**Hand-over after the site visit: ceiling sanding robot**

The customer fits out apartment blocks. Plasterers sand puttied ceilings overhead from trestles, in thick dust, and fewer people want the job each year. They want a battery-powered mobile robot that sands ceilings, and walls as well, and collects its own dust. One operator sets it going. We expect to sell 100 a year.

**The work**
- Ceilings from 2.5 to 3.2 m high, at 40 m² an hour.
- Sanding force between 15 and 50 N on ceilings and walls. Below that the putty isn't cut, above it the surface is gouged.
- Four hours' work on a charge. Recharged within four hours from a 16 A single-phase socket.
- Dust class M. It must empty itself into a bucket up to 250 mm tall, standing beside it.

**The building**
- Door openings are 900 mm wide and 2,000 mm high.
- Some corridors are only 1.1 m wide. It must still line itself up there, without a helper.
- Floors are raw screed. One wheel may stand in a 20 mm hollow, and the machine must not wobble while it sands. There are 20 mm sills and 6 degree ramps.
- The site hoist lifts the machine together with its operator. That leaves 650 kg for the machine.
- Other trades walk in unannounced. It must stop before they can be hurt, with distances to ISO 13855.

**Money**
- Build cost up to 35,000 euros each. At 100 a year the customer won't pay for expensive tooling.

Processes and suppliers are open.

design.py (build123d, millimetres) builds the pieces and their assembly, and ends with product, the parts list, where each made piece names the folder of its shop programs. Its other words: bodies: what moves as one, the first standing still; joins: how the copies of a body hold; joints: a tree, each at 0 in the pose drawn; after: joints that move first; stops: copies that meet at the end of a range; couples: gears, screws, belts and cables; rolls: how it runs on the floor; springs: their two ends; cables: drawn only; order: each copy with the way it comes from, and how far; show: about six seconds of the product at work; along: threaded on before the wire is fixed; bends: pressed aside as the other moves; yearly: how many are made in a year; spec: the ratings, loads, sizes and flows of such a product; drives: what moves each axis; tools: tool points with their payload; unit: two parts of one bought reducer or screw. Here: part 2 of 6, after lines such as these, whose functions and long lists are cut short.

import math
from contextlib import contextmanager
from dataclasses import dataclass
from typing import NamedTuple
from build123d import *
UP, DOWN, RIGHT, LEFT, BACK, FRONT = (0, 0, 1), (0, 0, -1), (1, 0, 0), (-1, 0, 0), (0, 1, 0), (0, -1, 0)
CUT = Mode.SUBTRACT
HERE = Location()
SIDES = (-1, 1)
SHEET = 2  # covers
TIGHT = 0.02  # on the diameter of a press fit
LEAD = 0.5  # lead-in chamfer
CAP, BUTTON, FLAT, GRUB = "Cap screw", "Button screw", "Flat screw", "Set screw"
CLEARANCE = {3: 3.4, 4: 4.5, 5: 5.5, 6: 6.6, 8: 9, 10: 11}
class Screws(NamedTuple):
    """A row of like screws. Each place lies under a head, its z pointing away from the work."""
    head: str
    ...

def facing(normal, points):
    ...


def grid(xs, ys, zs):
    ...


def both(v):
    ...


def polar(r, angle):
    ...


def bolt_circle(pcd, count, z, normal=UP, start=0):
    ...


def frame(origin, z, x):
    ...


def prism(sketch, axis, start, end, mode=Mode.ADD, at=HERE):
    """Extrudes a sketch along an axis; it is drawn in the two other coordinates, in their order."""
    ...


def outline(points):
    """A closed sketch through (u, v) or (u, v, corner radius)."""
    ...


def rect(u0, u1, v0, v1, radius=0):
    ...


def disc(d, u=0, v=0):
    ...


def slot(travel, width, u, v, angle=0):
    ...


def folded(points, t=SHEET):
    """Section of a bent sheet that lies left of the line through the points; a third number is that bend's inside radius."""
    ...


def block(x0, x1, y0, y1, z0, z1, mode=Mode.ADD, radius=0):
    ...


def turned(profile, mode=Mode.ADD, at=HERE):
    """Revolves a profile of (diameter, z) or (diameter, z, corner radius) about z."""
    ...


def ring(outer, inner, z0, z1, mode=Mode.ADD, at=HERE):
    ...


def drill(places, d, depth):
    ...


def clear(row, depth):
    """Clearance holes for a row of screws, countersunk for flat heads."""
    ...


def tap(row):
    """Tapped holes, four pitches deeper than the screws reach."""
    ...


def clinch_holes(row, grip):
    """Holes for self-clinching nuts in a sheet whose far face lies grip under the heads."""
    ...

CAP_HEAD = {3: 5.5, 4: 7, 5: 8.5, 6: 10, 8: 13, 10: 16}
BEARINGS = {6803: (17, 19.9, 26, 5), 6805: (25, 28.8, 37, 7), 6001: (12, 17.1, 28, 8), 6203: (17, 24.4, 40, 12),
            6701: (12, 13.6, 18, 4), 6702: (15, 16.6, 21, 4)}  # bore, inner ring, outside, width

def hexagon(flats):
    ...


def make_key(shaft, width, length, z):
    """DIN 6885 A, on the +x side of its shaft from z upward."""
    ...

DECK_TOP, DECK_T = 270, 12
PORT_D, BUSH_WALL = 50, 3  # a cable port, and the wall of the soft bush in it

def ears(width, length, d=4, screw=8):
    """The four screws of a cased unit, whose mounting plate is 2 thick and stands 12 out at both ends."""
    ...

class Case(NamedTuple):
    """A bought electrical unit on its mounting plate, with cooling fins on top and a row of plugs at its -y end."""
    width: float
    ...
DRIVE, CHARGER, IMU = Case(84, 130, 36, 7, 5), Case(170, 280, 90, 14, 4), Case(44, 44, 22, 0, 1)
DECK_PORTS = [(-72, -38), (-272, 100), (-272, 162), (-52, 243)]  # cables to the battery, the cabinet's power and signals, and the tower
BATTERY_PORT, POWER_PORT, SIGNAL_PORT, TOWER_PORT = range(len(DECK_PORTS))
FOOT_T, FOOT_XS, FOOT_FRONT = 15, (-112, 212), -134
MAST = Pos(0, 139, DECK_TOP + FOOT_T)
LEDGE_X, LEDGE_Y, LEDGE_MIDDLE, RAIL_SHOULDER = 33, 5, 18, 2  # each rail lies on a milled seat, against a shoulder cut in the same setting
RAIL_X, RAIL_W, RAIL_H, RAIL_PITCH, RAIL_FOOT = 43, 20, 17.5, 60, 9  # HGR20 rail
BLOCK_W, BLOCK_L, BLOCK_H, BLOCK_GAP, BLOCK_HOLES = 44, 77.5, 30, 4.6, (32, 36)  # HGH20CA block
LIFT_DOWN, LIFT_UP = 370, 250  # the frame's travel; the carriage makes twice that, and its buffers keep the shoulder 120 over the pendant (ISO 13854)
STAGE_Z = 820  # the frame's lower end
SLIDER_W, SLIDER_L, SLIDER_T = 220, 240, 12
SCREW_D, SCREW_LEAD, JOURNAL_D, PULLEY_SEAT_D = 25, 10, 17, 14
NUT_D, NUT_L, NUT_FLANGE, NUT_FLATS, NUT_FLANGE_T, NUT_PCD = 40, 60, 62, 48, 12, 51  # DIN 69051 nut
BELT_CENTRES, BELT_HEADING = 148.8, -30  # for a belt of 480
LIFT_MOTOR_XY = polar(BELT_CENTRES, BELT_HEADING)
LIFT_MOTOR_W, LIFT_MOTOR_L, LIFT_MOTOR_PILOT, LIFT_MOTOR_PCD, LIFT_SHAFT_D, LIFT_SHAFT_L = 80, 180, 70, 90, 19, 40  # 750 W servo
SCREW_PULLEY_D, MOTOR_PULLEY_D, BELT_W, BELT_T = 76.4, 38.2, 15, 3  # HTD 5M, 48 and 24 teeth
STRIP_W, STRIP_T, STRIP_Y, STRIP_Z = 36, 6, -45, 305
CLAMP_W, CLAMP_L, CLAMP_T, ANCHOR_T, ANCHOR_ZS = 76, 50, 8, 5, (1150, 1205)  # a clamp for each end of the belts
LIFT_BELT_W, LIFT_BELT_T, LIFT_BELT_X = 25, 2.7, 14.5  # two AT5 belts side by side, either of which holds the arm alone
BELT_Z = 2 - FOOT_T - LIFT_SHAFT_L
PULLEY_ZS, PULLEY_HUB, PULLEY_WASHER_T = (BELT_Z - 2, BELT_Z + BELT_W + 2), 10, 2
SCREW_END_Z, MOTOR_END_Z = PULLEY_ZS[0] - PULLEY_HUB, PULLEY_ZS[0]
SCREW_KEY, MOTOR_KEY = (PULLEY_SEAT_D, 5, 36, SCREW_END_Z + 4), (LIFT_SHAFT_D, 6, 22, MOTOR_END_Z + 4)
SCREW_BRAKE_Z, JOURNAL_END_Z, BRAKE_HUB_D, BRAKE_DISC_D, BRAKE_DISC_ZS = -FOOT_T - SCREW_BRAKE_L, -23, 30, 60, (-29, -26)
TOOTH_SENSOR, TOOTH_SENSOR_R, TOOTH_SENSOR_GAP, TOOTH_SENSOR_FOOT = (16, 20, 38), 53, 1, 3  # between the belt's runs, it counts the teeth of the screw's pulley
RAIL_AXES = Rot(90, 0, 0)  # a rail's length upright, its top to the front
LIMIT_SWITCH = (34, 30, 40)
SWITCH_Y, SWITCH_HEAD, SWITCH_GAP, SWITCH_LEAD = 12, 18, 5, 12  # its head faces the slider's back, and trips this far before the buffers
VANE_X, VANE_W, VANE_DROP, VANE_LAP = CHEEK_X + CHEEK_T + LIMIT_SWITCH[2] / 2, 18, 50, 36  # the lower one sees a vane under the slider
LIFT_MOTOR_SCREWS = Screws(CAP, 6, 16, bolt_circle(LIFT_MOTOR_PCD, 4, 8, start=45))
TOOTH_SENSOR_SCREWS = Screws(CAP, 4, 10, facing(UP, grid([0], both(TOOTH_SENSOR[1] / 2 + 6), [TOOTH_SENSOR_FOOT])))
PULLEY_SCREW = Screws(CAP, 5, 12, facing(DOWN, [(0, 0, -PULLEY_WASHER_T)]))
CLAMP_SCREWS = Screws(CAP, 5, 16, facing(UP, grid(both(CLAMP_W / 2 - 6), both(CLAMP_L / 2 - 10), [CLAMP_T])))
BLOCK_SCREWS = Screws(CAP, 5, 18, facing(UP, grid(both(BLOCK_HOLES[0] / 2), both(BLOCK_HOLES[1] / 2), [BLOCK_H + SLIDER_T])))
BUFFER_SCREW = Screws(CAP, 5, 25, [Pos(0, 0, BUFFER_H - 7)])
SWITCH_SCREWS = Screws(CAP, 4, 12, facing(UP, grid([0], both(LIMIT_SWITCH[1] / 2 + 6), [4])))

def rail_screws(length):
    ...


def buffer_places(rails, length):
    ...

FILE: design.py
def keyway(key):
    shaft, width, *_ = key
    block(0, (shaft + width) / 2 - 0.2, *both(width / 2), SCREW_END_Z, 0, CUT)


def make_screw_brake_disc():
    """Its keyed hub is clamped between the screw's shoulder and the pulley."""
    with BuildPart() as part:
        ring(BRAKE_HUB_D, PULLEY_SEAT_D, PULLEY_ZS[1], JOURNAL_END_Z)
        ring(BRAKE_DISC_D, BRAKE_HUB_D - 2, *BRAKE_DISC_ZS)
        keyway(SCREW_KEY)
    return part.part


def make_tooth_sensor():
    depth, width, height = TOOTH_SENSOR
    with BuildPart() as part:
        block(*both(depth / 2 - 2), *both(width / 2 + 12), 0, TOOTH_SENSOR_FOOT, radius=2)
        block(*both(depth / 2), *both(width / 2), 0, height, radius=2)
        prism(disc(10, 0, -FOOT_T - BELT_Z - BELT_W / 2), "x", SCREW_PULLEY_D / 2 + TOOTH_SENSOR_GAP - TOOTH_SENSOR_R, 0)
        clear(TOOTH_SENSOR_SCREWS, TOOTH_SENSOR_FOOT)
    return part.part


def make_lift_motor():
    half = LIFT_MOTOR_W / 2
    with BuildPart() as part:
        block(*both(half), *both(half), 0, 8, radius=5)
        with BuildSketch(Plane.XY.offset(8)):
            RegularPolygon(half - 4, 8, major_radius=False, rotation=22.5)
        extrude(amount=LIFT_MOTOR_L - 42)
        ring(LIFT_MOTOR_W - 12, 0, LIFT_MOTOR_L - 34, LIFT_MOTOR_L)
        block(half - 8, half + 12, -12, 12, 90, 125, radius=2)
        ring(LIFT_MOTOR_PILOT - 0.03, 0, -3, 0)
        ring(LIFT_SHAFT_D + 0.06, 0, -3, 60, CUT)
        clear(LIFT_MOTOR_SCREWS, 8)
        drill([place * Pos(0, 0, LIFT_MOTOR_L) for place in LIFT_MOTOR_SCREWS.places], 11, LIFT_MOTOR_L)
    return part.part


def make_lift_motor_shaft():
    with BuildPart() as part:
        ring(LIFT_SHAFT_D - 0.02, 0, MOTOR_END_Z, 59.95 - FOOT_T)
        add(make_key(*MOTOR_KEY), mode=CUT)
        tap(PULLEY_SCREW.at(Pos(0, 0, MOTOR_END_Z)))
    return part.part


def make_toothed_pulley(d, key, grub, flanged=False):
    bore, hub_z = key[0], grub.places[0].position.Z
    with BuildPart() as part:
        ring(d, bore, *PULLEY_ZS)
        for z in (PULLEY_ZS[0], PULLEY_ZS[1] - 1.5) if flanged else ():
            ring(d + 6, bore, z, z + 1.5)
        ring(bore + 2 * grub.length, bore, hub_z - PULLEY_HUB / 2, hub_z + PULLEY_HUB / 2)
        keyway(key)
        drill(grub.places, grub.d, grub.length + 1)
    return part.part


def belt_loop(large, small):
    """The outline round a circle on the ball screw and one on the lift motor."""
    wrap = math.degrees(math.acos((large - small) / 2 / BELT_CENTRES))
    on_large = [Vector(polar(large / 2, BELT_HEADING + a)) for a in (wrap, 180, -wrap)]
    on_small = [Vector(LIFT_MOTOR_XY) + Vector(polar(small / 2, BELT_HEADING + a)) for a in (-wrap, 0, wrap)]
    with BuildSketch() as sketch:
        with BuildLine():
            ThreePointArc(*on_large)
            Line(on_large[-1], on_small[0])
            ThreePointArc(*on_small)
            Line(on_small[-1], on_large[0])
        make_face()
    return sketch.sketch


def make_drive_belt():
    with BuildPart() as part:
        prism(belt_loop(SCREW_PULLEY_D + 2 * BELT_T, MOTOR_PULLEY_D + 2 * BELT_T), "z", BELT_Z, BELT_Z + BELT_W)
        prism(belt_loop(SCREW_PULLEY_D, MOTOR_PULLEY_D), "z", BELT_Z, BELT_Z + BELT_W, CUT)
    return part.part


def make_limit_switch():
    width, length, height = LIMIT_SWITCH
    with BuildPart() as part:
        block(*both(width / 2 - 8), *both(length / 2 + 12), 0, 4, radius=2)
        block(*both(width / 2), *both(length / 2), 0, height, radius=3)
        prism(disc(SWITCH_HEAD, 0, height / 2), "x", LEDGE_Y - BLOCK_H + SWITCH_GAP - SWITCH_Y, 0)
        clear(SWITCH_SCREWS, 4)
    return part.part


# ================================================================ moving frame (origin on the slider's front face, at its lower end)

STAGE_ON_MAST = Pos(0, LEDGE_Y - BLOCK_H - SLIDER_T, STAGE_Z)
STAGE = MAST * STAGE_ON_MAST
SCREW_Y = -STAGE_ON_MAST.position.Y
POST_X, POST_W, POST_L = 90, 40, 860
CARRIAGE_Z, CARRIAGE_BLOCKS, BLOCKS_DROP = 535, 160, 70  # height of the arm's axis; length over a pair of blocks, and their middle below that axis
FRAME_RAIL_Z, FRAME_RAIL_L = CARRIAGE_Z - BLOCKS_DROP - LIFT_DOWN - CARRIAGE_BLOCKS / 2, CARRIAGE_BLOCKS + LIFT_DOWN + LIFT_UP
IDLER_D, IDLER_W, IDLER_ZS, IDLER_SPACER_D, IDLER_BEARING = 36, 64, (25, 830), 15, 6001
IDLER_Y = SCREW_Y + STRIP_Y - ANCHOR_T - LIFT_BELT_T - IDLER_D / 2
TAKE_UP, JACK_X, JACK_W, JACK_L, JACK_ZS = 4, 56, 15, 42, (63, 88)  # two screws jack the lower idler down in its slots
JACK_FOOT, JACK_NOSE_ZS = 22, (42, 58)
IDLER_SPAN = 2 * POST_X - POST_W
TRACK_W = LIFT_BELT_W + 1
NUT_BLOCK_W, NUT_BLOCK_Z = 62, 99
CROWN_T, CROWN_H, CROWN_Y = 3, 52, -63
STRAP_W, STRAP_H, STRAP_T, STRAP_Z, STRAP_STAND = 132, 32, 4, 39, 60
TONGUE_W, TONGUE_ABOVE, TONGUE_BELOW = 28, 26, 36  # covers the gap between the belts at the lower idler
CROWN_STAND, CROWN_POST_X, CROWN_POST_ZS = -CROWN_Y - CROWN_T - POST_W, 14, (823, 837, 851)
SHOULDER_TOP = CROWN_POST_ZS[0] - 20  # the rail's shoulder ends under the crown
SLIDER_BLOCKS = [Pos(x, SLIDER_T + BLOCK_H, z) * RAIL_AXES for x in both(RAIL_X) for z in (BLOCK_L / 2, SLIDER_L - BLOCK_L / 2)]
POST_RAIL = Pos(0, -POST_W, FRAME_RAIL_Z) * RAIL_AXES
POSTS = [Pos(x, 0, 0) for x in both(POST_X)]
IDLERS = [frame((0, IDLER_Y, z), RIGHT, UP) for z in IDLER_ZS]
NUT_AT = Pos(0, SCREW_Y, NUT_BLOCK_Z)
POST_SCREWS = Screws(CAP, 8, 25, facing(BACK, grid([0], [SLIDER_T], (55, 130, 205))))
VANE_SCREWS = Screws(BUTTON, 4, 10, facing(BACK, grid([VANE_X], [SLIDER_T + SHEET], (9, VANE_LAP - 9))))
CROWN_SCREW = Screws(BUTTON, 8, 16, [Pos(0, -POST_W / 2 + 4, POST_L + CROWN_T)])
NUT_SCREWS = Screws(CAP, 6, 25, bolt_circle(NUT_PCD, 4, -NUT_FLANGE_T, DOWN, 45))
NUT_BLOCK_SCREWS = Screws(CAP, 6, 22, facing(FRONT, grid(both(24), [0], (NUT_BLOCK_Z + 28, NUT_BLOCK_Z + 50))))
STRAP_POSTS = facing(FRONT, grid(both(RAIL_X), [0], [STRAP_Z]))
STRAP_SCREWS = Screws(BUTTON, 5, 12, [place * Pos(0, 0, STRAP_STAND + STRAP_T) for place in STRAP_POSTS])
TONGUE_SCREWS = Screws(BUTTON, 4, 8, facing(FRONT, grid(both(7), [-STRAP_STAND - STRAP_T], (STRAP_Z - 7, STRAP_Z + 7))))
CROWN_POSTS = facing(FRONT, grid(both(POST_X + CROWN_POST_X), [-POST_W], CROWN_POST_ZS))
CROWN_FACE_SCREWS = Screws(BUTTON, 3, 8, [place * Pos(0, 0, CROWN_STAND + CROWN_T) for place in CROWN_POSTS])
JACKS = [Pos(x, 0, 0) for x in both(JACK_X)]
JACK_LUG_SCREWS = Screws(CAP, 5, 30, facing(FRONT, grid([0], [-JACK_FOOT], (JACK_ZS[0] + 6, JACK_ZS[1] - 6))))
JACK_SCREW = Screws(GRUB, 6, 30, [Pos(0, IDLER_Y, IDLER_ZS[0] + IDLER_SPACER_D / 2 + 30)])


def axle_screws(extra):
    """The two screws of an idler's axle, through the posts and whatever lies on them."""
    return Screws(CAP, 6, 55, [turn * Pos(0, 0, POST_X + POST_W / 2 + extra) for turn in (HERE, Rot(180, 0, 0))])


def make_slider():
    with BuildPart() as part:
        prism(rect(*both(SLIDER_W / 2), 0, SLIDER_L, 3), "y", 0, SLIDER_T)
        for row in (BLOCK_SCREWS.at(*SLIDER_BLOCKS), POST_SCREWS.at(*POSTS), NUT_BLOCK_SCREWS):
            clear(row, SLIDER_T)
        drill(JACK_LUG_SCREWS.at(*JACKS).places, JACK_LUG_SCREWS.d, JACK_FOOT + SLIDER_T)
        drill(STRAP_POSTS, 5, SLIDER_T)
        drill(VANE_SCREWS.places, VANE_SCREWS.d, SLIDER_T + SHEET)
    return part.part


def make_limit_vane():
    with BuildPart() as part:
        prism(rect(VANE_X - VANE_W / 2, VANE_X + VANE_W / 2, -VANE_DROP, VANE_LAP, 2), "y", SLIDER_T, SLIDER_T + SHEET)
        clear(VANE_SCREWS, SHEET)
    return part.part


def make_nut_block():
    """Origin on the screw's axis, at the nut's flange."""
    with BuildPart() as part:
        block(*both(NUT_BLOCK_W / 2), SLIDER_T - SCREW_Y, NUT_FLATS / 2, 0, NUT_L)
        drill([Pos(0, 0, NUT_L)], NUT_D, NUT_L)
        tap(NUT_SCREWS)
        tap(NUT_BLOCK_SCREWS.at(NUT_AT.inverse()))
    return part.part


def make_ball_nut():
    with BuildPart() as part:
        with BuildSketch():
            Circle(NUT_FLANGE / 2)
            Rectangle(NUT_FLANGE, NUT_FLATS, mode=Mode.INTERSECT)
        extrude(amount=-NUT_FLANGE_T)
        ring(NUT_D - 0.03, 0, 0, NUT_L - 2)
        ring(SCREW_D + 0.06, 0, -NUT_FLANGE_T, NUT_L, CUT)
        clear(NUT_SCREWS, NUT_FLANGE_T)
    return part.part


def make_post():
    with BuildPart() as part:
        block(*both(POST_W / 2), -POST_W - RAIL_SHOULDER, 0, 0, POST_L)
        block(-RAIL_W / 2, POST_W, -2 * POST_W, -POST_W, 0, POST_L, CUT)
        block(-POST_W, 0, -2 * POST_W, -POST_W, SHOULDER_TOP, POST_L, CUT)
        drill(facing(FRONT, grid(both(CROWN_POST_X), [-POST_W], CROWN_POST_ZS)), CROWN_FACE_SCREWS.d, 8)  # on both sides, so that the posts are alike
        for row in (rail_screws(FRAME_RAIL_L).at(POST_RAIL), BUFFER_SCREW.at(*buffer_places([POST_RAIL], FRAME_RAIL_L)), POST_SCREWS, CROWN_SCREW):
            tap(row)
        prism(slot(2 * TAKE_UP, CLEARANCE[6], IDLER_Y, IDLER_ZS[0], 90), "x", *both(POST_W / 2), CUT)
        drill([IDLERS[1] * Pos(0, 0, POST_W / 2)], CLEARANCE[6], POST_W)
    return part.part


def make_jack_lug():
    (low, high), (under, over) = JACK_ZS, JACK_NOSE_ZS
    with BuildPart() as part:
        prism(outline([(0, low), (0, high), (-JACK_FOOT, high), (-JACK_FOOT, over, 5), (-JACK_L, over), (-JACK_L, under), (-JACK_FOOT, under), (-8, low, 3)]), "x", *both(JACK_W / 2))
        clear(JACK_LUG_SCREWS, JACK_FOOT)
        drill([Pos(0, IDLER_Y, over)], JACK_SCREW.d, over - under)
    return part.part


def make_crown():
    """The frame's top bar: a folded cap that ties the posts and hides the upper idler."""
    top, low, x = POST_L + CROWN_T, POST_L + CROWN_T - CROWN_H, POST_X + POST_W / 2 + 2 * CROWN_T
    with BuildPart() as part:
        prism(folded([(0, top), (CROWN_Y, top), (CROWN_Y, low)], CROWN_T), "x", *both(x - 2 * CROWN_T))
        prism(folded([(x, low), (x, top), (-x, top), (-x, low)], CROWN_T), "y", CROWN_Y + 2 * CROWN_T + 3, 0)
        block(*both(STRIP_W / 2 + 16), -10, 10, POST_L, top, CUT, radius=4)
        clear(CROWN_SCREW.at(*POSTS), CROWN_T)
        clear(CROWN_FACE_SCREWS, CROWN_T)
        drill([IDLERS[1] * p for p in axle_screws(2 * CROWN_T).places], 13, CROWN_T)
    return part.part


def make_strap():
    with BuildPart() as part:
        prism(rect(*both(STRAP_W / 2), STRAP_Z - STRAP_H / 2, STRAP_Z + STRAP_H / 2, 2), "y", -STRAP_STAND - STRAP_T, -STRAP_STAND)
        clear(STRAP_SCREWS, STRAP_T)
        clear(TONGUE_SCREWS, STRAP_T)
    return part.part


def make_strap_tongue():
    with BuildPart() as part:
        prism(rect(*both(TONGUE_W / 2), STRAP_Z - STRAP_H / 2 - TONGUE_BELOW, STRAP_Z + STRAP_H / 2 + TONGUE_ABOVE, 2), "y", -STRAP_STAND, STRAP_T - STRAP_STAND)
        tap(TONGUE_SCREWS)
    return part.part


def make_idler_axle():
    bore, _, _, width = BEARINGS[IDLER_BEARING]
    half = [(0, IDLER_SPAN / 2), (bore - 2 * LEAD, IDLER_SPAN / 2), (bore, IDLER_SPAN / 2 - LEAD), (bore, IDLER_W / 2 - width), (IDLER_SPACER_D, IDLER_W / 2 - width)]
    with BuildPart() as part:
        turned(half + [(d, -z) for d, z in half[::-1]])
        tap(axle_screws(0))
    return part.part


def make_idler():
    _, _, outside, width = BEARINGS[IDLER_BEARING]
    end, rim, rib, flange = IDLER_W / 2, IDLER_D + 8, LIFT_BELT_X - TRACK_W / 2, LIFT_BELT_X + TRACK_W / 2
    half = [(outside - 3, end - width), (outside - TIGHT, end - width), (outside - TIGHT, end - LEAD), (outside + 2 * LEAD, end),
            (rim, end), (rim, flange), (IDLER_D, flange), (IDLER_D, rib), (rim, rib)]
    with BuildPart() as part:
        turned(half + [(d, -z) for d, z in half[::-1]])
    return part.part


def make_idler_spacer():
    with BuildPart() as part:
        ring(IDLER_SPACER_D, 12.2, IDLER_W / 2, IDLER_SPAN / 2)
    return part.part


def make_lifting_belt():
    """Teeth inward; each end lies in its own clamp on the anchor."""
    with BuildPart() as part:
        with BuildSketch(Plane.YZ):
            with Locations((IDLER_Y, sum(IDLER_ZS) / 2)):
                SlotCenterToCenter(IDLER_ZS[1] - IDLER_ZS[0], IDLER_D + 2 * LIFT_BELT_T, rotation=90)
                SlotCenterToCenter(IDLER_ZS[1] - IDLER_ZS[0], IDLER_D, rotation=90, mode=CUT)
        extrude(amount=LIFT_BELT_W / 2, both=True)
    return part.part


# ================================================================ carriage (origin on the arm's axis, on the plate's front face)

CARRIAGE_W, CARRIAGE_ZS, CARRIAGE_T, SADDLE_Z = 232, (-146, 96), 15, -50
CARRIAGE = STAGE * Pos(0, -POST_W - BLOCK_H - CARRIAGE_T, CARRIAGE_Z)
BELT_FRONT = CARRIAGE_T + BLOCK_H + POST_W + IDLER_Y - IDLER_D / 2 - LIFT_BELT_T
CARRIAGE_GUIDES = [Pos(x, CARRIAGE_T + BLOCK_H, z - BLOCKS_DROP) * RAIL_AXES for x in both(POST_X) for z in both(CARRIAGE_BLOCKS / 2 - BLOCK_L / 2)]
CARRIAGE_SCREWS = Screws(FLAT, 5, 20, [place * Pos(0, 0, CARRIAGE_T - SLIDER_T) for place in BLOCK_SCREWS.at(*CARRIAGE_GUIDES).places])
SADDLE_SCREWS = Screws(FLAT, 6, 25, facing(FRONT, grid(both(14), [0], [SADDLE_Z])))
CARRIAGE_CLAMP_AT = Pos(0, BELT_FRONT + LIFT_BELT_T, SADDLE_Z) * Rot(-90, 0, 0)
CARRIAGE_CLAMP_SCREWS = CLAMP_SCREWS._replace(head=FLAT, length=40).at(Pos(0, CLAMP_T, SADDLE_Z) * RAIL_AXES)
CHAIN_X, CHAIN_W, CHAIN_T, CHAIN_LINK, CHAIN_DROP = 178, 58, 28, 40, 440  # energy chain; the drop is to the middle of its loop
CHAIN_BEND = 90  # 7.5 diameters of its thickest cable
CHAIN_R, CHAIN_PIVOT_D, CHAIN_SEAM, LOOP_LINKS = CHAIN_BEND + CHAIN_T / 2, 10, 1, 7
CHAIN_TOP = -50  # its ends, from the arm's axis
CHAIN_BRACKET_T, CHAIN_END_T, CHAIN_END_L, CHAIN_END_GAP = 3, 6, 30, 0.3
TOWER_Y = 172
CHAIN_FRONT = TOWER_Y - 2 * CHAIN_R - CHAIN_END_T - CARRIAGE.position.Y
CHAIN_AT = CARRIAGE * Pos(CHAIN_X, CHAIN_FRONT + CHAIN_END_T + CHAIN_R, CHAIN_TOP - CHAIN_DROP)
CHAIN_BRACKET_SCREWS = Screws(CAP, 5, 12, facing(FRONT, grid([105], [-CHAIN_BRACKET_T], (CHAIN_TOP - 27, CHAIN_TOP - 13))))
CHAIN_END_SCREWS = Screws(BUTTON, 5, 8, facing(FRONT, grid(both(14), [-CHAIN_R - CHAIN_END_T - CHAIN_BRACKET_T], [CHAIN_DROP - 12])))
CHAIN_FIXED_SCREWS = Screws(BUTTON, 5, 8, facing(BACK, grid(both(14), [CHAIN_R + CHAIN_BRACKET_T], [CHAIN_DROP - 12])))


def make_carriage():
    with BuildPart() as part:
        prism(rect(*both(CARRIAGE_W / 2), *CARRIAGE_ZS, 8), "y", 0, CARRIAGE_T)
        clear(CARRIAGE_SCREWS, CARRIAGE_T)
        clear(SADDLE_SCREWS, CARRIAGE_T)
        clear(CARRIAGE_CLAMP_SCREWS, CARRIAGE_T)
        for row in (ARM_BASE_SCREWS.at(ARM_BASE), CHAIN_BRACKET_SCREWS):
            drill(row.places, row.d, 2 * CARRIAGE_T)
        drill([ARM_BASE * place for place in ARM_DOWELS], FLANGE_DOWEL, 2 * CARRIAGE_T)
    return part.part


def make_belt_saddle():
    with BuildPart() as part:
        block(*both(CLAMP_W / 2), CARRIAGE_T, BELT_FRONT, SADDLE_Z - CLAMP_L / 2, SADDLE_Z + CLAMP_L / 2)
        drill(SADDLE_SCREWS.places, SADDLE_SCREWS.d, BELT_FRONT)
        clear(CARRIAGE_CLAMP_SCREWS, BELT_FRONT)
    return part.part


def make_chain_bracket():
    step, t = CARRIAGE_W / 2 + 4, CHAIN_BRACKET_T
    with BuildPart() as part:
        prism(folded([(97, -t), (step + t, -t), (step + t, CHAIN_FRONT - t), (CHAIN_X + CHAIN_W / 2 + 2, CHAIN_FRONT - t)], t), "z", CHAIN_TOP - 37, CHAIN_TOP + 6)
        clear(CHAIN_BRACKET_SCREWS, t)
        clear(CHAIN_END_SCREWS.at(CARRIAGE.inverse() * CHAIN_AT), t)
    return part.part


def chain_band(outer, inner):
    with BuildSketch() as sketch:
        for radius, mode in ((outer, Mode.ADD), (inner, CUT)):
            with Locations((0, CHAIN_DROP)):
                SlotCenterToCenter(2 * CHAIN_DROP, 2 * radius, rotation=90, mode=mode)
        with Locations((0, 2 * CHAIN_DROP)):
            Rectangle(4 * outer, 2 * CHAIN_DROP, mode=CUT)
    return sketch.sketch


def make_energy_chain():
    """Origin in the middle of the loop."""
    room = CHAIN_W / 2 - 5
    pivots = [Pos(0, y, z) for y in both(CHAIN_BEND) for z in range(CHAIN_LINK, CHAIN_DROP, CHAIN_LINK)] + [Rot(-180 * k / LOOP_LINKS, 0, 0) * Pos(0, CHAIN_BEND, 0) for k in range(LOOP_LINKS + 1)]
    with BuildPart() as part:
        prism(chain_band(CHAIN_R, CHAIN_R - CHAIN_T), "x", *both(CHAIN_W / 2))
        prism(chain_band(CHAIN_R - 5, CHAIN_R - CHAIN_T + 3), "x", *both(room), CUT)
        with Locations(*[(0, 0, (k + 0.5) * CHAIN_LINK) for k in range(CHAIN_DROP // CHAIN_LINK - 1)]):  # windows between the cross bars
            Box(2 * room, 3 * CHAIN_R, CHAIN_LINK / 2, mode=CUT)
        with Locations(*[Rot(angle, 0, 0) * Pos(0, 0, -CHAIN_R) for angle in (180 * (k + 0.5) / LOOP_LINKS - 90 for k in range(LOOP_LINKS))]):
            Box(2 * room, CHAIN_LINK / 2 - 4, 2 * CHAIN_T + 8, mode=CUT)
        with Locations(*[pivot * Pos(x, 0, 0) for pivot in pivots for x in both(CHAIN_W / 2)]):  # the seam and the pivot between two links
            Box(2 * CHAIN_SEAM, CHAIN_T + 2, CHAIN_SEAM, mode=CUT)
            Cylinder(CHAIN_PIVOT_D / 2, 4 * CHAIN_SEAM, rotation=(0, 90, 0), mode=CUT)
        drill(CHAIN_FIXED_SCREWS.places, 5, 8)
    return part.part

def make_chain_end():
    """The moving end bracket, whose cheeks hold the last link."""
    half, top = CHAIN_W / 2 + CHAIN_END_GAP, CHAIN_DROP
    with BuildPart() as part:
        block(*both(half + 3), -CHAIN_R - CHAIN_END_T, CHAIN_T - CHAIN_R, top - CHAIN_END_L, top)
        block(*both(half), -CHAIN_R - CHAIN_END_GAP, 0, top - CHAIN_END_L, top, CUT)
        drill(CHAIN_END_SCREWS.places, 5, CHAIN_BRACKET_T + CHAIN_END_T)
    return part.part


# ================================================================ battery box (origin at its front left corner, on the deck)

BOX = Pos(-345, -440, DECK_TOP)
BOX_W, BOX_D, BOX_H, BOX_SEAM, BOX_FLARE = 525, 435, 318, 150, 8.5  # the right side flares toward the rear
BOX_REAR_W = BOX_W + BOX_D * math.tan(math.radians(BOX_FLARE))
BOX_RETURNS, DOOR_GAP = (48, 28), 1.5  # left and right of the door
FLANGE_LOW, FLANGE_MID, FLANGE_TOP, FLANGE_YS = 50, 34, 18, (60, 385)
LID_LIP, LID_TUCK, RELIEF = 14, 26, 2.5  # the lid laps over the sides, and is tucked in behind the front
BOX_RIGHT = Pos(BOX_W, 0, 0) * Rot(0, 0, -BOX_FLARE)  # the right wall's own axes
BOX_WALLS = ((HERE, 1), (BOX_RIGHT, -1))  # each side wall, and the way in from it


def flange_places(inset, z):
    return [wall * Pos(way * inset, y, z) for wall, way in BOX_WALLS for y in (FLANGE_YS[0] + 25, FLANGE_YS[1] - 25)]


BOX_BACK_FEET = [Pos(x, BOX_D - 16, SHEET) for x in (130, 480)]
BOX_FOOT_SCREWS = Screws(CAP, 5, 12, flange_places(FLANGE_LOW - 8, SHEET) + BOX_BACK_FEET)
BOX_SEAM_SCREWS = Screws(CAP, 4, 8, flange_places(FLANGE_MID - 8, BOX_SEAM + SHEET))
LID_SCREWS = Screws(BUTTON, 4, 8, flange_places(FLANGE_TOP - 7, BOX_H + SHEET))
LID_FRONT_SCREWS = Screws(BUTTON, 4, 8, facing(FRONT, grid((20, BOX_W / 2, BOX_W - 20), [0], [BOX_H - 12])))
HINGE_W, HINGE_H, HINGE_T = 30, 44, 3
HINGES = [frame((x, 0, z), FRONT, RIGHT) for x in (BOX_RETURNS[0], BOX_W - BOX_RETURNS[1]) for z in (38, 118)]
HINGE_SCREWS = Screws(BUTTON, 4, 8, facing(UP, grid(both(9), [0], [HINGE_T])))
BOX_PULL = BOX_RIGHT * frame((0, 400, 78), RIGHT, BACK)
HANDLE_T = 2
HANDLE_SCREWS = Screws(BUTTON, 4, 6, facing(UP, grid([0], both(34), [HANDLE_T])))


def hinge_screws(hinges, side):
    """Those in the left or the right leaf of these hinges."""
    return HINGE_SCREWS._replace(places=[HINGE_SCREWS.places[side > 0]]).at(*hinges)


BOX_WALL_NUTS = (  # each row, and its grip
    [(BOX_SEAM_SCREWS._replace(places=BOX_SEAM_SCREWS.places[:2]), 2 * SHEET), (hinge_screws(HINGES[:2], -1), HINGE_T + SHEET)],
    [(BOX_SEAM_SCREWS._replace(places=BOX_SEAM_SCREWS.places[2:]), 2 * SHEET), (hinge_screws(HINGES[2:], 1), HINGE_T + SHEET), (HANDLE_SCREWS.at(BOX_PULL), HANDLE_T + SHEET)])
BOX_DOOR_NUTS = (hinge_screws(HINGES[:2], 1), hinge_screws(HINGES[2:], -1))
BATTERY = (420, 290, 250)
BATTERY_AT = BOX * Pos(272, 225, 0)
BATTERY_SCREWS = Screws(CAP, 8, 16, facing(UP, grid(both(100), both(BATTERY[1] / 2 + 13), [5])))
STAND_AT = Pos(200, 290, BOX_H + SHEET)
STAND_W, STAND_D, STAND_H, STAND_WALL = 216, 110, 68, 3
STAND_SCREWS = Screws(CAP, 4, 8, facing(UP, grid(both(24), [0], [STAND_WALL])))
PENDANT_W, PENDANT_D, PENDANT_H = 320, 200, 44
STOP_ON_PENDANT = Pos(-138, -70, PENDANT_H)


def box_flange(wall, way, z, width, rise):
    """A flange turned inward from a side wall at height z; rise is the way that the wall goes from there."""
    points = [(0, z + rise * 12), (0, z), (way * width, z)]
    prism(rect(FLANGE_YS[0] - RELIEF, FLANGE_YS[1] + RELIEF, *sorted((z, z + rise * 3 * SHEET))), "x", *both(2 * SHEET), CUT, at=wall)
    prism(folded(points[::way * rise]), "y", *FLANGE_YS, at=wall)


def make_box_wall(side):
    wall, way = BOX_WALLS[side]
    plans = ([(0, BOX_D), (0, 0), (BOX_RETURNS[0], 0)], [(BOX_W - BOX_RETURNS[1], 0), (BOX_W, 0), (BOX_REAR_W, BOX_D)])
    with BuildPart() as part:
        prism(folded(plans[side]), "z", 0.5, BOX_SEAM - 0.5)
        box_flange(wall, way, 0, FLANGE_LOW, 1)
        box_flange(wall, way, BOX_SEAM, FLANGE_MID, -1)
        clear(BOX_FOOT_SCREWS, SHEET)
        for row, grip in BOX_WALL_NUTS[side]:
            clinch_holes(row, grip)
    return part.part


def make_box_band():
    """The upper half of the front and both sides."""
    with BuildPart() as part:
        prism(folded([(0, BOX_D), (0, 0), (BOX_W, 0), (BOX_REAR_W, BOX_D)]), "z", BOX_SEAM + 0.5, BOX_H - 0.5)
        for wall, way in BOX_WALLS:
            box_flange(wall, way, BOX_SEAM, FLANGE_MID, 1)
            box_flange(wall, way, BOX_H, FLANGE_TOP, -1)
        clear(BOX_SEAM_SCREWS, SHEET)
        clear(LID_FRONT_SCREWS, SHEET)
        clinch_holes(LID_SCREWS, 2 * SHEET)
    return part.part


def make_box_back():
    with BuildPart() as part:
        prism(folded([(BOX_D - 26, 0), (BOX_D, 0), (BOX_D, BOX_H - 0.5)]), "x", SHEET + 1, BOX_REAR_W - SHEET - 6)
        clear(BOX_FOOT_SCREWS._replace(places=BOX_BACK_FEET), SHEET)
        drill([BOX.inverse() * Pos(*DECK_PORTS[BATTERY_PORT], DECK_TOP + SHEET)], PORT_D, SHEET)  # the foot clears the battery's cables
    return part.part


def make_box_door():
    with BuildPart() as part:
        prism(rect(BOX_RETURNS[0] + DOOR_GAP, BOX_W - BOX_RETURNS[1] - DOOR_GAP, 1, BOX_SEAM - 0.5, 1), "y", 0, SHEET)
        for row in BOX_DOOR_NUTS:
            clinch_holes(row, HINGE_T + SHEET)
    return part.part


def make_box_lid():
    top, out, front = BOX_H + SHEET, SHEET + 2.5, 3 * SHEET  # the lips stand clear of the band
    flat = out - 2 * SHEET
    with BuildPart() as part:
        near, far = ((BOX_RIGHT * Pos(flat, y)).position for y in (front, BOX_D + 5))
        prism(outline([(-flat, front), (near.X, front), (far.X, far.Y), (-flat, far.Y)]), "z", BOX_H, top)
        prism(folded([(12, top), (SHEET, top), (SHEET, top - LID_TUCK)]), "x", front, BOX_W - front)
        for wall, way in BOX_WALLS:
            prism(folded([(way * 12, top), (-way * out, top), (-way * out, top - LID_LIP)][::way]), "y", front + 2, BOX_D, at=wall)
        clear(LID_SCREWS, SHEET)
        clinch_holes(LID_FRONT_SCREWS, 2 * SHEET)
        clinch_holes(STAND_SCREWS.at(STAND_AT), STAND_WALL + SHEET)
    return part.part


def make_door_hinge():
    with BuildPart() as part:
        block(*both(HINGE_W / 2), *both(HINGE_H / 2), 0, HINGE_T, radius=3)
        prism(disc(7, 0, 4), "y", *both(HINGE_H / 2))
        clear(HINGE_SCREWS, HINGE_T)
    return part.part


def make_pull_handle():
    with BuildPart() as part:
        block(-11, 11, -41, 41, 0, HANDLE_T, radius=3)
        prism(outline([(-27, HANDLE_T), (27, HANDLE_T), (27, 9, 3), (-20, 7, 3)]), "x", -8, 8)
        clear(HANDLE_SCREWS, HANDLE_T)
    return part.part


def make_battery():
    width, depth, height = BATTERY
    with BuildPart() as part:
        block(*both(width / 2), *both(depth / 2), 0, height, radius=8)
        block(*both(120), *both(depth / 2 + 24), 0, 5, radius=4)
        block(-25, 25, depth / 2, depth / 2 + 40, 150, 180, radius=2)  # 175 A plug
        for x in both(width / 2 - 50):  # lifting handles
            prism(folded([(-60, height), (-60, height + 28, 6), (60, height + 28, 6), (60, height)], 5), "x", x - 8, x + 8)
        clear(BATTERY_SCREWS, 5)
    return part.part


def make_pendant_stand():
    """A plinth with two hollow posts."""
    plinth, post, wall = 24, 58, STAND_WALL
    with BuildPart() as part:
        block(*both(STAND_W / 2), *both(STAND_D / 2), 0, STAND_H, radius=10)
        prism(rect(*both(STAND_W / 2 - post), plinth, 2 * STAND_H, 8), "y", *both(STAND_D), CUT)
        for side in SIDES:
            block(side * (STAND_W / 2 - post + wall), side * (STAND_W / 2 - wall), *both(STAND_D / 2 - wall), 0, STAND_H - wall, CUT, radius=10 - wall)
        block(*both(STAND_W / 2 - post - 8), *both(STAND_D / 2 - wall), wall, STAND_H, CUT, radius=4)
        clear(STAND_SCREWS, wall)
    return part.part


def make_pendant():
    with BuildPart() as part:
        with BuildSketch():
            RectangleRounded(PENDANT_W - 60, PENDANT_D - 50, 20)
        with BuildSketch(Plane.XY.offset(14)):
            RectangleRounded(PENDANT_W, PENDANT_D, 24)
        loft()
        block(*both(PENDANT_W / 2), *both(PENDANT_D / 2), 14, PENDANT_H, radius=24)
        fillet(part.edges().group_by(Axis.Z)[-1], 6)
        block(-105, 130, -75, 75, PENDANT_H - 2, PENDANT_H, CUT, radius=3)  # screen
        block(*both(STAND_W / 2 + 8), *both(STAND_D / 2 + 8), -8, 0, radius=18)  # a rim that drops over the stand's posts
        block(*both(STAND_W / 2 + 0.5), *both(STAND_D / 2 + 0.5), -8, 0, CUT, radius=10)
        drill([STOP_ON_PENDANT], BUTTON_D, 24)
    return part.part


BUTTON_D = 16
BUTTON_THREAD = {"male": False, "d": BUTTON_D, "pitch": 1, "from": STOP_ON_PENDANT.position, "to": (STOP_ON_PENDANT * Pos(0, 0, -22)).position}


def make_stop_button():
    with BuildPart() as part:
        turned([(0, -18), (BUTTON_D, -18), (BUTTON_D, 0), (26, 0), (26, 5), (14, 7), (14, 11), (30, 12), (30, 21, 4), (0, 22)])
    return part.part


# ---------------------------------------------------------------- cover over the lift's drive (origin at its front left corner, on the deck)

DRIVE_COVER = Pos(-121, -2, DECK_TOP)
COVER_W, COVER_D, COVER_H, COVER_FOOT = 371, 172, 310, 20
DRIVE_COVER_SCREWS = Screws(BUTTON, 5, 12, facing(UP, grid([COVER_W + COVER_FOOT - 8], (30, 140), [SHEET])))
TRUNK_PORT, TRUNK_PORT_D = (346, 148), 34
CROSS_PORT = (60, 245)  # y and z of the cables' way from the cabinet
JUNCTION_T = 3
MOTOR_JUNCTION, MOTOR_JUNCTION_AT = (130, 46, 76), Pos(300, 25, COVER_H)
TOWER_JUNCTION = (62, 80, 30)


def junction_screws(size):
    return Screws(CAP, 4, 8, facing(DOWN, [(s * (size[0] / 2 - 9), s * (size[1] / 2 - 9), -SHEET) for s in SIDES]))


def make_drive_cover():
    middle = -DRIVE_COVER.position.X
    with BuildPart() as part:
        prism(folded([(COVER_W + COVER_FOOT, SHEET), (COVER_W, SHEET), (COVER_W, COVER_H), (0, COVER_H), (0, 0)]), "y", 0, COVER_D)
        block(middle - 92, middle + 92, 84, 2 * COVER_D, COVER_H - SHEET, COVER_H, CUT, radius=6)
        drill([Pos(*TRUNK_PORT, COVER_H), MOTOR_JUNCTION_AT], TRUNK_PORT_D, SHEET)
        block(TRUNK_PORT[0] - 6.5, TRUNK_PORT[0] + 6.5, TRUNK_PORT[1], COVER_D, COVER_H - SHEET, COVER_H, CUT)  # both ports are open, so the cover lifts off the cables
        prism(rect(CROSS_PORT[0] - PORT_D / 2, CROSS_PORT[0] + PORT_D / 2, -PORT_D, CROSS_PORT[1] + PORT_D / 2, PORT_D / 2 - 1), "x", 0, SHEET, CUT)
        clear(DRIVE_COVER_SCREWS, SHEET)
        clear(junction_screws(MOTOR_JUNCTION).at(MOTOR_JUNCTION_AT), SHEET)
    return part.part


def make_junction_box(size, wells=None, glands=()):
    """Tapped from behind, or with wells for screws from the front."""
    width, length, height = size
    with BuildPart() as part:
        block(*both(width / 2), *both(length / 2), 0, height, radius=4)
        fillet(part.edges().group_by(Axis.Z)[-1], 2)
        block(*both(width / 2 - 15), *both(length / 2 - JUNCTION_T), 0, height - JUNCTION_T, CUT, radius=2)
        for gland in glands:
            prism(hexagon(15), "z", 0, 4, at=gland)
            turned([(0, 4), (14, 4), (14, BOX_GLAND_L, 3), (0, BOX_GLAND_L)], at=gland)
        if wells:
            drill([place * Pos(0, 0, height) for place in wells.places], CAP_HEAD[wells.d] + 1, height)
            clear(wells, JUNCTION_FLOOR)
        else:
            tap(junction_screws(size))
    return part.part


# ================================================================ electrical cabinet (origin at its front left corner, on the deck)

CABINET = Pos(-320, 10, DECK_TOP)
CABINET_W, CABINET_D, CABINET_H, CABINET_RETURN, CABINET_FLOOR = 195, 420, 1177, 30, 5
CABINET_ROOF = 3
CABINET_CORNERS = (3, 12, SHEET, 12)  # inside radii: front left, front right, rear right, rear left
CABINET_SCREWS = Screws(CAP, 8, 16, facing(UP, grid((45, 150), (50, 345), [CABINET_FLOOR])))
VENT_W, VENT_CUT, VENT_H = 106, 84, 9
CABINET_VENTS = [frame((62, 0, z), FRONT, RIGHT) for z in (598, 1092)]
VENT_SCREWS = Screws(CAP, 4, 6, facing(DOWN, [(s * (VENT_W / 2 - 6), s * (VENT_W / 2 - 6), -SHEET) for s in SIDES]))
HOOKS = [frame((x, 0, 1005), FRONT, RIGHT) for x in (48, 116)]
VISORS = [Pos(x, 0, z) for x, z in ((140, 925), (72, 460))]
VISOR_W = 72
VISOR_SCREWS = Screws(BUTTON, 4, 6, facing(FRONT, grid(both(26), [-SHEET], [-13])))
GLAND_AT = frame((72, 0, 420), FRONT, RIGHT)
GLAND_D = 16
CROSS_PORT_AT = frame((CABINET_W - SHEET, CROSS_PORT[0] + DRIVE_COVER.position.Y - CABINET.position.Y, CROSS_PORT[1]), LEFT, FRONT)
DOOR_YS, DOOR_ZS, DOOR_STAND, DOOR_GASKET_T = (8, CABINET_D - 20), (3, 1126), 2, 3  # the door's foam is squeezed by a third
DOOR_FACE = -DOOR_STAND - SHEET
DOORWAY_YS, DOOR_RAIL_H, DOOR_RAIL_Z = (CABINET_RETURN, CABINET_D - CABINET_RETURN - 2), 30, 1102
STIFFENER_W, STIFFENER_YS, STIFFENER_ZS = 16, (42, 360), (45, 1090)
PIN_HINGE_D, PIN_HINGE_L, HINGE_PIN_D, HINGE_PIN_L = 10, 30, 6, 18
PIN_HINGES = [Pos(-PIN_HINGE_D / 2, DOOR_YS[1] + PIN_HINGE_D / 2 + 0.5, z) for z in (120, 565, 1010)]
DOOR_SCREWS = Screws(BUTTON, 4, 10, facing(LEFT, grid([DOOR_FACE], [CABINET_RETURN - 12], (80, 565, 1050))))
DOOR_PULL = frame((DOOR_FACE, 76, 900), LEFT, FRONT)
DOOR_BUTTONS = [frame((DOOR_FACE, y, 740), LEFT, FRONT) for y in (130, 200, 270)]
KEY_SWITCH_AT = frame((DOOR_FACE, 200, 680), LEFT, FRONT)
DOOR_CONTROLS = [*DOOR_BUTTONS, KEY_SWITCH_AT]
ISOLATOR_AT = frame((72, CABINET_D, 1040), BACK, LEFT)
MAINS_INLET_AT = frame((72, CABINET_D, 150), BACK, LEFT)
ISOLATOR_T = 6
ISOLATOR_SCREWS = Screws(BUTTON, 4, 10, facing(UP, grid(both(24), both(24), [ISOLATOR_T])))
SHELL_NUTS = [(DOOR_SCREWS, DOOR_STAND + 2 * SHEET), (VISOR_SCREWS.at(*VISORS), 2 * SHEET), (ISOLATOR_SCREWS.at(ISOLATOR_AT, MAINS_INLET_AT), ISOLATOR_T + SHEET)]
EARTH_D, EARTH_L, LUG_T = 6, 16, 1  # earth studs, on bare metal
SHELL_EARTH, DOOR_EARTH, PLATE_EARTH = frame((120, CABINET_D, 200), FRONT, RIGHT), frame((DOOR_FACE, 340, 260), RIGHT, FRONT), Pos(-140, -290, -SHEET)
LAMP_W, LAMP_H, LAMP_T = 20, 10, 3
CABINET_LAMP, CABINET_LAMP_L = frame((0, CABINET_D / 2, 1145), LEFT, FRONT), 300
HEADER_ZS = (DOOR_ZS[1] + 2, CABINET_H)
PANEL_STAND, STANDOFF_D, PANEL_W, PANEL_H = 16, 7.1, 340, 840
PANEL_AT = frame((CABINET_W - SHEET - PANEL_STAND - SHEET, CABINET_D / 2, 690), LEFT, FRONT)  # the mounting plate's face
PANEL_SCREWS = Screws(CAP, 5, 12, facing(UP, grid(both(PANEL_W / 2 - 14), (-PANEL_H / 2 + 14, 0, PANEL_H / 2 - 14), [0])))
CONTROLLER, COMPUTER, CONVERTER, ROUTER, CONTACTOR = Case(250, 170, 110, 0, 8), Case(150, 120, 60, 12, 7), Case(90, 120, 45, 8, 2), Case(70, 80, 28, 0, 3), Case(70, 56, 62, 0, 4)
MAINS_BREAKER = Case(50, 80, 68, 0, 2)
PANEL_UNITS = {"Arm controller": (CONTROLLER, [Pos(0, 305, 0)]), "Computer": (COMPUTER, [Pos(-55, 105, 0)]), "Converter": (CONVERTER, [Pos(90, 105, 0)]),
               "Servo drive": (DRIVE, [Pos(x, -75, 0) for x in (-95, 0, 95)]), "Router": (ROUTER, [Pos(-95, -350, 0)]), "Contactor": (CONTACTOR, [Pos(90, -350, 0)]),
               "Mains breaker": (MAINS_BREAKER, [Pos(-10, -350, 0)])}
DIN_AT, DIN_L, DIN_W, DIN_H = Pos(0, -235, 0), 322, 35, 7.5  # EN 60715 top-hat rail
DIN_SCREWS = Screws(BUTTON, 4, 6, facing(UP, grid(both(DIN_L / 2 - 10), [0], [1])))
PLATE_NUTS = [*((ears(*case[:2]).at(*places), 2 + SHEET) for case, places in PANEL_UNITS.values()), (DIN_SCREWS.at(DIN_AT), 1 + SHEET)]
DIN_UNITS = {"Speed monitor": (45, 95, -122), "Safety relay": (45, 95, -76), "IO module": (70, 75, -17), "Breaker bank": (54, 70, 46), "Terminal block": (70, 45, 109)}  # width, height, place on the rail
SCANNER_AT = Pos(66, 62, CABINET_H + CABINET_ROOF)
SCANNER_W, SCANNER_H = 62, 122
SCANNER_SCREWS = Screws(CAP, 4, 10, facing(DOWN, [(s * 22, s * 22, -CABINET_ROOF) for s in SIDES]))
HOOD_XS, HOOD_YS, HOOD_H, HOOD_REACH = (104, 168), (28, 112), 140, 68
ANTENNA_AT = Pos(100, 380, CABINET_H + CABINET_ROOF)
ANTENNA_D = 10


def cabinet_plan(inset=0):
    x0, x1, y0, y1 = inset, CABINET_W - inset, inset, CABINET_D - inset
    return [(x, y, r + SHEET - inset) for (x, y), r in zip(((x0, y0), (x1, y0), (x1, y1), (x0, y1)), CABINET_CORNERS)]


def lamp_screws(length):
    return Screws(BUTTON, 4, 8, facing(UP, grid(both(length / 2 + 7), [0], [LAMP_T])))


def vent_opening(place):
    prism(rect(*both(VENT_CUT / 2), *both(VENT_CUT / 2), 3), "z", -SHEET, 0, CUT, at=place)
    clear(VENT_SCREWS.at(place), SHEET)


def make_cabinet_shell():
    corners = [(x, y, r - SHEET) for x, y, r in cabinet_plan()]
    with BuildPart() as part:
        prism(folded([(0, DOORWAY_YS[0]), *corners, (0, DOORWAY_YS[1])]), "z", 0, CABINET_H)
        for vent in CABINET_VENTS:
            vent_opening(vent)
        drill([GLAND_AT], GLAND_D + 0.3, SHEET)
        drill([ISOLATOR_AT, MAINS_INLET_AT], 30, SHEET)
        drill([CROSS_PORT_AT], PORT_D, SHEET)
        drill([PANEL_AT * p * Pos(0, 0, -SHEET - PANEL_STAND) for p in PANEL_SCREWS.places], STANDOFF_D, SHEET)
        drill([SHELL_EARTH * Pos(0, 0, SHEET)], EARTH_D, SHEET)
        for row, grip in SHELL_NUTS:
            clinch_holes(row, grip)
    return part.part


def make_cabinet_floor():
    with BuildPart() as part:
        prism(outline(cabinet_plan(SHEET)), "z", 0, CABINET_FLOOR)
        drill([CABINET.inverse() * Pos(*DECK_PORTS[port], DECK_TOP + CABINET_FLOOR) for port in (POWER_PORT, SIGNAL_PORT)], PORT_D, CABINET_FLOOR)
        clear(CABINET_SCREWS, CABINET_FLOOR)
    return part.part


def make_cabinet_roof():
    with BuildPart() as part:
        prism(outline(cabinet_plan()), "z", CABINET_H, CABINET_H + CABINET_ROOF)
        drill([SCANNER_AT], 16, CABINET_ROOF)
        drill([ANTENNA_AT], ANTENNA_D + 0.3, CABINET_ROOF)
        clear(SCANNER_SCREWS.at(SCANNER_AT), CABINET_ROOF)
    return part.part


def make_cabinet_header():
    """Closes the opening above the door and carries the light strip."""
    with BuildPart() as part:
        prism(rect(*DOOR_YS, *HEADER_ZS, 2), "x", -SHEET, 0)
        clinch_holes(lamp_screws(CABINET_LAMP_L).at(CABINET_LAMP * Pos(0, 0, SHEET)), LAMP_T + SHEET)
        drill([CABINET_LAMP * Pos(0, 0, SHEET)], 8, SHEET)
    return part.part


def make_door_rail():
    """Sill and lintel, on which the door's gasket lies."""
    with BuildPart() as part:
        block(0, SHEET, *DOORWAY_YS, 0, DOOR_RAIL_H)
    return part.part


def make_door_stiffener():
    with BuildPart() as part:
        prism(folded([(0, STIFFENER_W), (0, 0), (STIFFENER_W, 0)]), "z", *STIFFENER_ZS)
    return part.part


def make_door_gasket():
    with BuildPart() as part:
        prism(rect(*DOOR_YS, *DOOR_ZS, 4), "x", -DOOR_STAND, DOOR_GASKET_T - DOOR_STAND)
        prism(rect(*DOORWAY_YS, DOOR_RAIL_H, DOOR_RAIL_Z, 4), "x", *both(DOOR_GASKET_T), CUT)
        drill(DOOR_SCREWS.places, HATCH_SPACER_D - 0.4, SHEET + DOOR_GASKET_T)
    return part.part


def make_hinge_pin():
    """The lower half of a weld-on hinge, with its foot on the cabinet."""
    with BuildPart() as part:
        turned([(0, -PIN_HINGE_L), (PIN_HINGE_D, -PIN_HINGE_L, 3), (PIN_HINGE_D, 0), (HINGE_PIN_D, 0), (HINGE_PIN_D, HINGE_PIN_L, 1), (0, HINGE_PIN_L)])
        block(0, PIN_HINGE_D / 2, -4, 0, 3 - PIN_HINGE_L, 0)
    return part.part


def make_hinge_socket():
    """The upper half, with its foot on the door's edge."""
    with BuildPart() as part:
        turned([(0, 0), (PIN_HINGE_D - 0.4, 0), (PIN_HINGE_D - 0.4, PIN_HINGE_L, 3), (0, PIN_HINGE_L)])
        block(-1, PIN_HINGE_D / 2 - DOOR_STAND, DOOR_YS[1] - PIN_HINGES[0].position.Y, 0, 0, PIN_HINGE_L - 3)
        ring(HINGE_PIN_D + 0.1, 0, 0, HINGE_PIN_L + 1, CUT)
    return part.part


def make_cabinet_door():
    with BuildPart() as part:
        prism(rect(*DOOR_YS, *DOOR_ZS, 4), "x", DOOR_FACE, -DOOR_STAND)
        clear(DOOR_SCREWS, SHEET)
        clinch_holes(HANDLE_SCREWS.at(DOOR_PULL), HANDLE_T + SHEET)
        drill([DOOR_EARTH * Pos(0, 0, SHEET)], EARTH_D, SHEET)
        drill(DOOR_CONTROLS, BUTTON_D + 0.3, SHEET)
    return part.part


def make_start_button():
    with BuildPart() as part:
        turned([(0, -18), (BUTTON_D, -18), (BUTTON_D, 0), (24, 0), (24, 6, 1), (18, 6), (18, 9, 1), (0, 9)])
    return part.part


def make_key_switch():
    with BuildPart() as part:
        add(make_start_button())
        prism(rect(-10, 10, 8, 30, 6), "x", -1, 1)  # the key's bow
    return part.part


def make_panel_nut(d):
    with BuildPart() as part:
        prism(hexagon(d + 4), "z", 0, 4)
        ring(d, 0, 0, 4, CUT)
    return part.part


def make_gland():
    with BuildPart() as part:
        prism(hexagon(20), "z", 0, 5)
        turned([(0, -9), (GLAND_D, -9), (GLAND_D, 5), (19, 5), (19, 22, 4), (0, 22)])
        ring(6.2, 0, -9, 22, CUT)
    return part.part


def make_antenna():
    with BuildPart() as part:
        turned([(0, -10), (ANTENNA_D, -10), (ANTENNA_D, 0), (22, 0), (22, 12), (16, 16), (13, 85, 4), (0, 85)])
    return part.part


def make_filter_fan():
    with BuildPart() as part:
        block(*both(VENT_W / 2), *both(VENT_W / 2), 0, VENT_H, radius=4)
        chamfer(part.edges().group_by(Axis.Z)[-1], 1.5)
        block(*both(VENT_CUT / 2 - 1), *both(VENT_CUT / 2 - 1), -30, 0, radius=4)
        ring(VENT_CUT - 8, 0, -30, 3, CUT)
        with Locations(*[(0, -38 + 9 * k, VENT_H) for k in range(7)]):  # louvres
            Box(VENT_CUT - 2, 4, 2 * VENT_H - 4, mode=CUT)
        block(-7, 7, 24, 46, 3, VENT_H, CUT, radius=2)  # finger recess
        tap(VENT_SCREWS)
    return part.part


def make_cable_hook():
    with BuildPart() as part:
        prism(outline([(-11, 25, 9), (-8, -25, 6), (8, -25, 6), (11, 25, 9)]), "z", 0, 3)
        prism(folded([(-20, 2), (-20, 20, 5), (0, 22)], 3), "x", -4, 4)
    return part.part


def make_visor():
    with BuildPart() as part:
        prism(folded([(0, -24), (0, 0), (-24, 0)]), "x", *both(VISOR_W / 2))
        clear(VISOR_SCREWS, SHEET)
    return part.part


def make_isolator():
    with BuildPart() as part:
        block(-32, 32, -32, 32, 0, ISOLATOR_T, radius=5)
        turned([(0, -45), (29, -45), (29, 0), (36, 0), (36, 20, 2), (0, 20)])
        block(-6, 6, -24, 24, 12, 36, radius=4)
        clear(ISOLATOR_SCREWS, ISOLATOR_T)
    return part.part


def make_mains_inlet():
    with BuildPart() as part:
        block(-32, 32, -32, 32, 0, ISOLATOR_T, radius=5)
        turned([(0, -30), (29, -30), (29, 0), (48, 0), (48, 26), (52, 26), (52, 34, 2), (0, 34)])
        clear(ISOLATOR_SCREWS, ISOLATOR_T)
    return part.part


def make_lamp(length):
    with BuildPart() as part:
        block(*both(length / 2), *both(LAMP_W / 2), 0, LAMP_H, radius=6)
        fillet(part.edges().group_by(Axis.Z)[-1], 5)
        block(*both(length / 2 + 13), -6, 6, 0, LAMP_T, radius=3)
        clear(lamp_screws(length), LAMP_T)
    return part.part


def make_scanner():
    with BuildPart() as part:
        block(*both(SCANNER_W / 2), *both(SCANNER_W / 2), 0, 58, radius=10)
        turned([(0, 58), (44, 58), (40, 66), (58, 106), (66, 108), (66, SCANNER_H, 4), (0, SCANNER_H)])
        tap(SCANNER_SCREWS)
    return part.part


def make_scanner_post():
    (x0, x1), (y0, y1) = HOOD_XS, HOOD_YS
    with BuildPart() as part:
        prism(folded([(x0, y0), (x1, y0), (x1, y1), (x0, y1)]), "z", 0, HOOD_H - SHEET)
    return part.part


def make_scanner_hood():
    (x0, x1), (y0, y1) = HOOD_XS, HOOD_YS
    with BuildPart() as part:
        prism(folded([(y1 + 5, HOOD_H - 15), (y1 + 5, HOOD_H), (y0 - 5, HOOD_H), (y0 - 5, HOOD_H - 15)]), "x", x0 - HOOD_REACH, x1 + 3)
    return part.part


def make_mounting_plate():
    with BuildPart() as part:
        prism(folded([(-PANEL_W / 2, -14), (-PANEL_W / 2, 0), (PANEL_W / 2, 0), (PANEL_W / 2, -14)][::-1]), "y", *both(PANEL_H / 2))
        clear(PANEL_SCREWS, SHEET)
        drill([PLATE_EARTH * Pos(0, 0, SHEET)], EARTH_D, SHEET)
        for row, grip in PLATE_NUTS:
            clinch_holes(row, grip)
    return part.part


def make_earth_stud():
    with BuildPart() as part:
        turned([(0, 0), (EARTH_D, 0), (EARTH_D, EARTH_L - 0.6), (EARTH_D - 1.2, EARTH_L), (0, EARTH_L)])
    return part.part


def make_earth_lug():
    with BuildPart() as part:
        ring(13, 0, 0, LUG_T)
        block(0, 14, -3, 3, 0, LUG_T)
        prism(disc(5, 0, 2.6), "x", 10, 20)
        ring(EARTH_D + 0.4, 0, 0, LUG_T, CUT)
    return part.part


def din_section():
    half = [(12.5, 1), (12.5, DIN_H), (DIN_W / 2, DIN_H), (DIN_W / 2, DIN_H - 1), (13.5, DIN_H - 1), (13.5, 0)]
    return outline(half + [(-y, z) for y, z in half[::-1]])


def make_top_hat_rail():
    with BuildPart() as part:
        prism(din_section(), "x", *both(DIN_L / 2))
        clear(DIN_SCREWS, 1)
    return part.part


def make_rail_unit(name):
    width, height, _ = DIN_UNITS[name]
    with BuildPart() as part:
        half = [(44, 4), (44, 0.6 * height), (24, 0.6 * height), (24, height)]
        prism(outline(half + [(-y, z) for y, z in half[::-1]]), "x", *both(width / 2))
        block(*both(width), *both(DIN_W / 2 - 2), 0, DIN_H, CUT)
        block(*both(width), *both(DIN_W / 2), DIN_H - 1, DIN_H, CUT)
    return part.part


# ================================================================ dust tower (origin at its front left corner, on the deck)

TOWER = Pos(-120, TOWER_Y, DECK_TOP)
TOWER_W, TOWER_D, TOWER_R, TOWER_WALL, TOWER_PLATE, TOWER_FOOT = 440, 258, 28, 3, 6, 8
BIN_Z, FILTER_Z, TOWER_H = 335, 1140, 1392
RAMP_SLOPE = 60  # from level, over the auger's motor
AUGER_Y, AUGER_Z, AUGER_D, AUGER_PITCH, TROUGH_R = 126, 116, 118, 90, 63
HOPPER_X, HOPPER_YS = 110, (8, 226)
OUTLET_D, OUTLET_WALL, OUTLET_L, FLAP_GAP, FLAP_D, FLAP_T = 168, 4, 44, 3, 176, 4
EAR_R, EAR_W, EAR_EYE = 122, 30, 10  # an ear on the flap and one on the outlet take a padlock
GASKET_T, HATCH_GASKET_T, HATCH_GAP = 4, 3, 2  # soft foam, squeezed into the flap's gap by a quarter and under the hatch by a third
AUGER_AT = frame((HOPPER_X, AUGER_Y, AUGER_Z), RIGHT, BACK)
OUTLET_AT = frame((TOWER_W, AUGER_Y, AUGER_Z), RIGHT, BACK)
AUGER_SHAFT_D, AUGER_L, AUGER_SEAT, AUGER_WEB, AUGER_CORE = 20, 363, (14, 50), 6, 38  # the flight sweeps the open outlet up to the flap
AUGER_MOTOR_SCREWS = Screws(CAP, 6, 16, bolt_circle(70, 4, TOWER_PLATE, start=45))
AUGER_SCREW = Screws(CAP, 8, 20, [Pos(0, 0, AUGER_SEAT[1] + AUGER_WEB)])  # reached from the outlet, through the hollow core
FLAP_PIVOT = Pos(TOWER_W + 20, 19, AUGER_Z)
FLAP_SHAFT_D, FLAP_ARM_T = 10, 10
FLAP_MOTOR_SCREWS = Screws(CAP, 4, 10, facing(RIGHT, grid([-16], [0], (-88, -98))))
FLAP_GRUB = Screws(GRUB, 5, 8, facing(RIGHT, [(FLAP_SHAFT_D / 2 - 1 + 8, 0, 0)]))
LEVEL_AT = frame((TOWER_W, 112, 250), RIGHT, BACK)
LEVEL_SCREWS = Screws(BUTTON, 4, 8, bolt_circle(44, 2, 3))
RIB_L, RIB_W, RIB_T, RIB_SLANT = 136, 24, 4, 16
RIBS = [Pos(TOWER_W, AUGER_Y + side * 45, AUGER_Z + 74) * Rot(-side * RIB_SLANT, 0, 0) for side in SIDES]
TOWER_SCREWS = Screws(CAP, 8, 20, facing(DOWN, grid((30, 250), (58, 215), [-DECK_T])))
APRON_SCREWS = Screws(BUTTON, 5, 12, facing(UP, grid((70, 220, 370), [TOWER_D + 12], [SHEET])))
HATCH_XS, HATCH_ZS = (45, 395), (640, 1100)
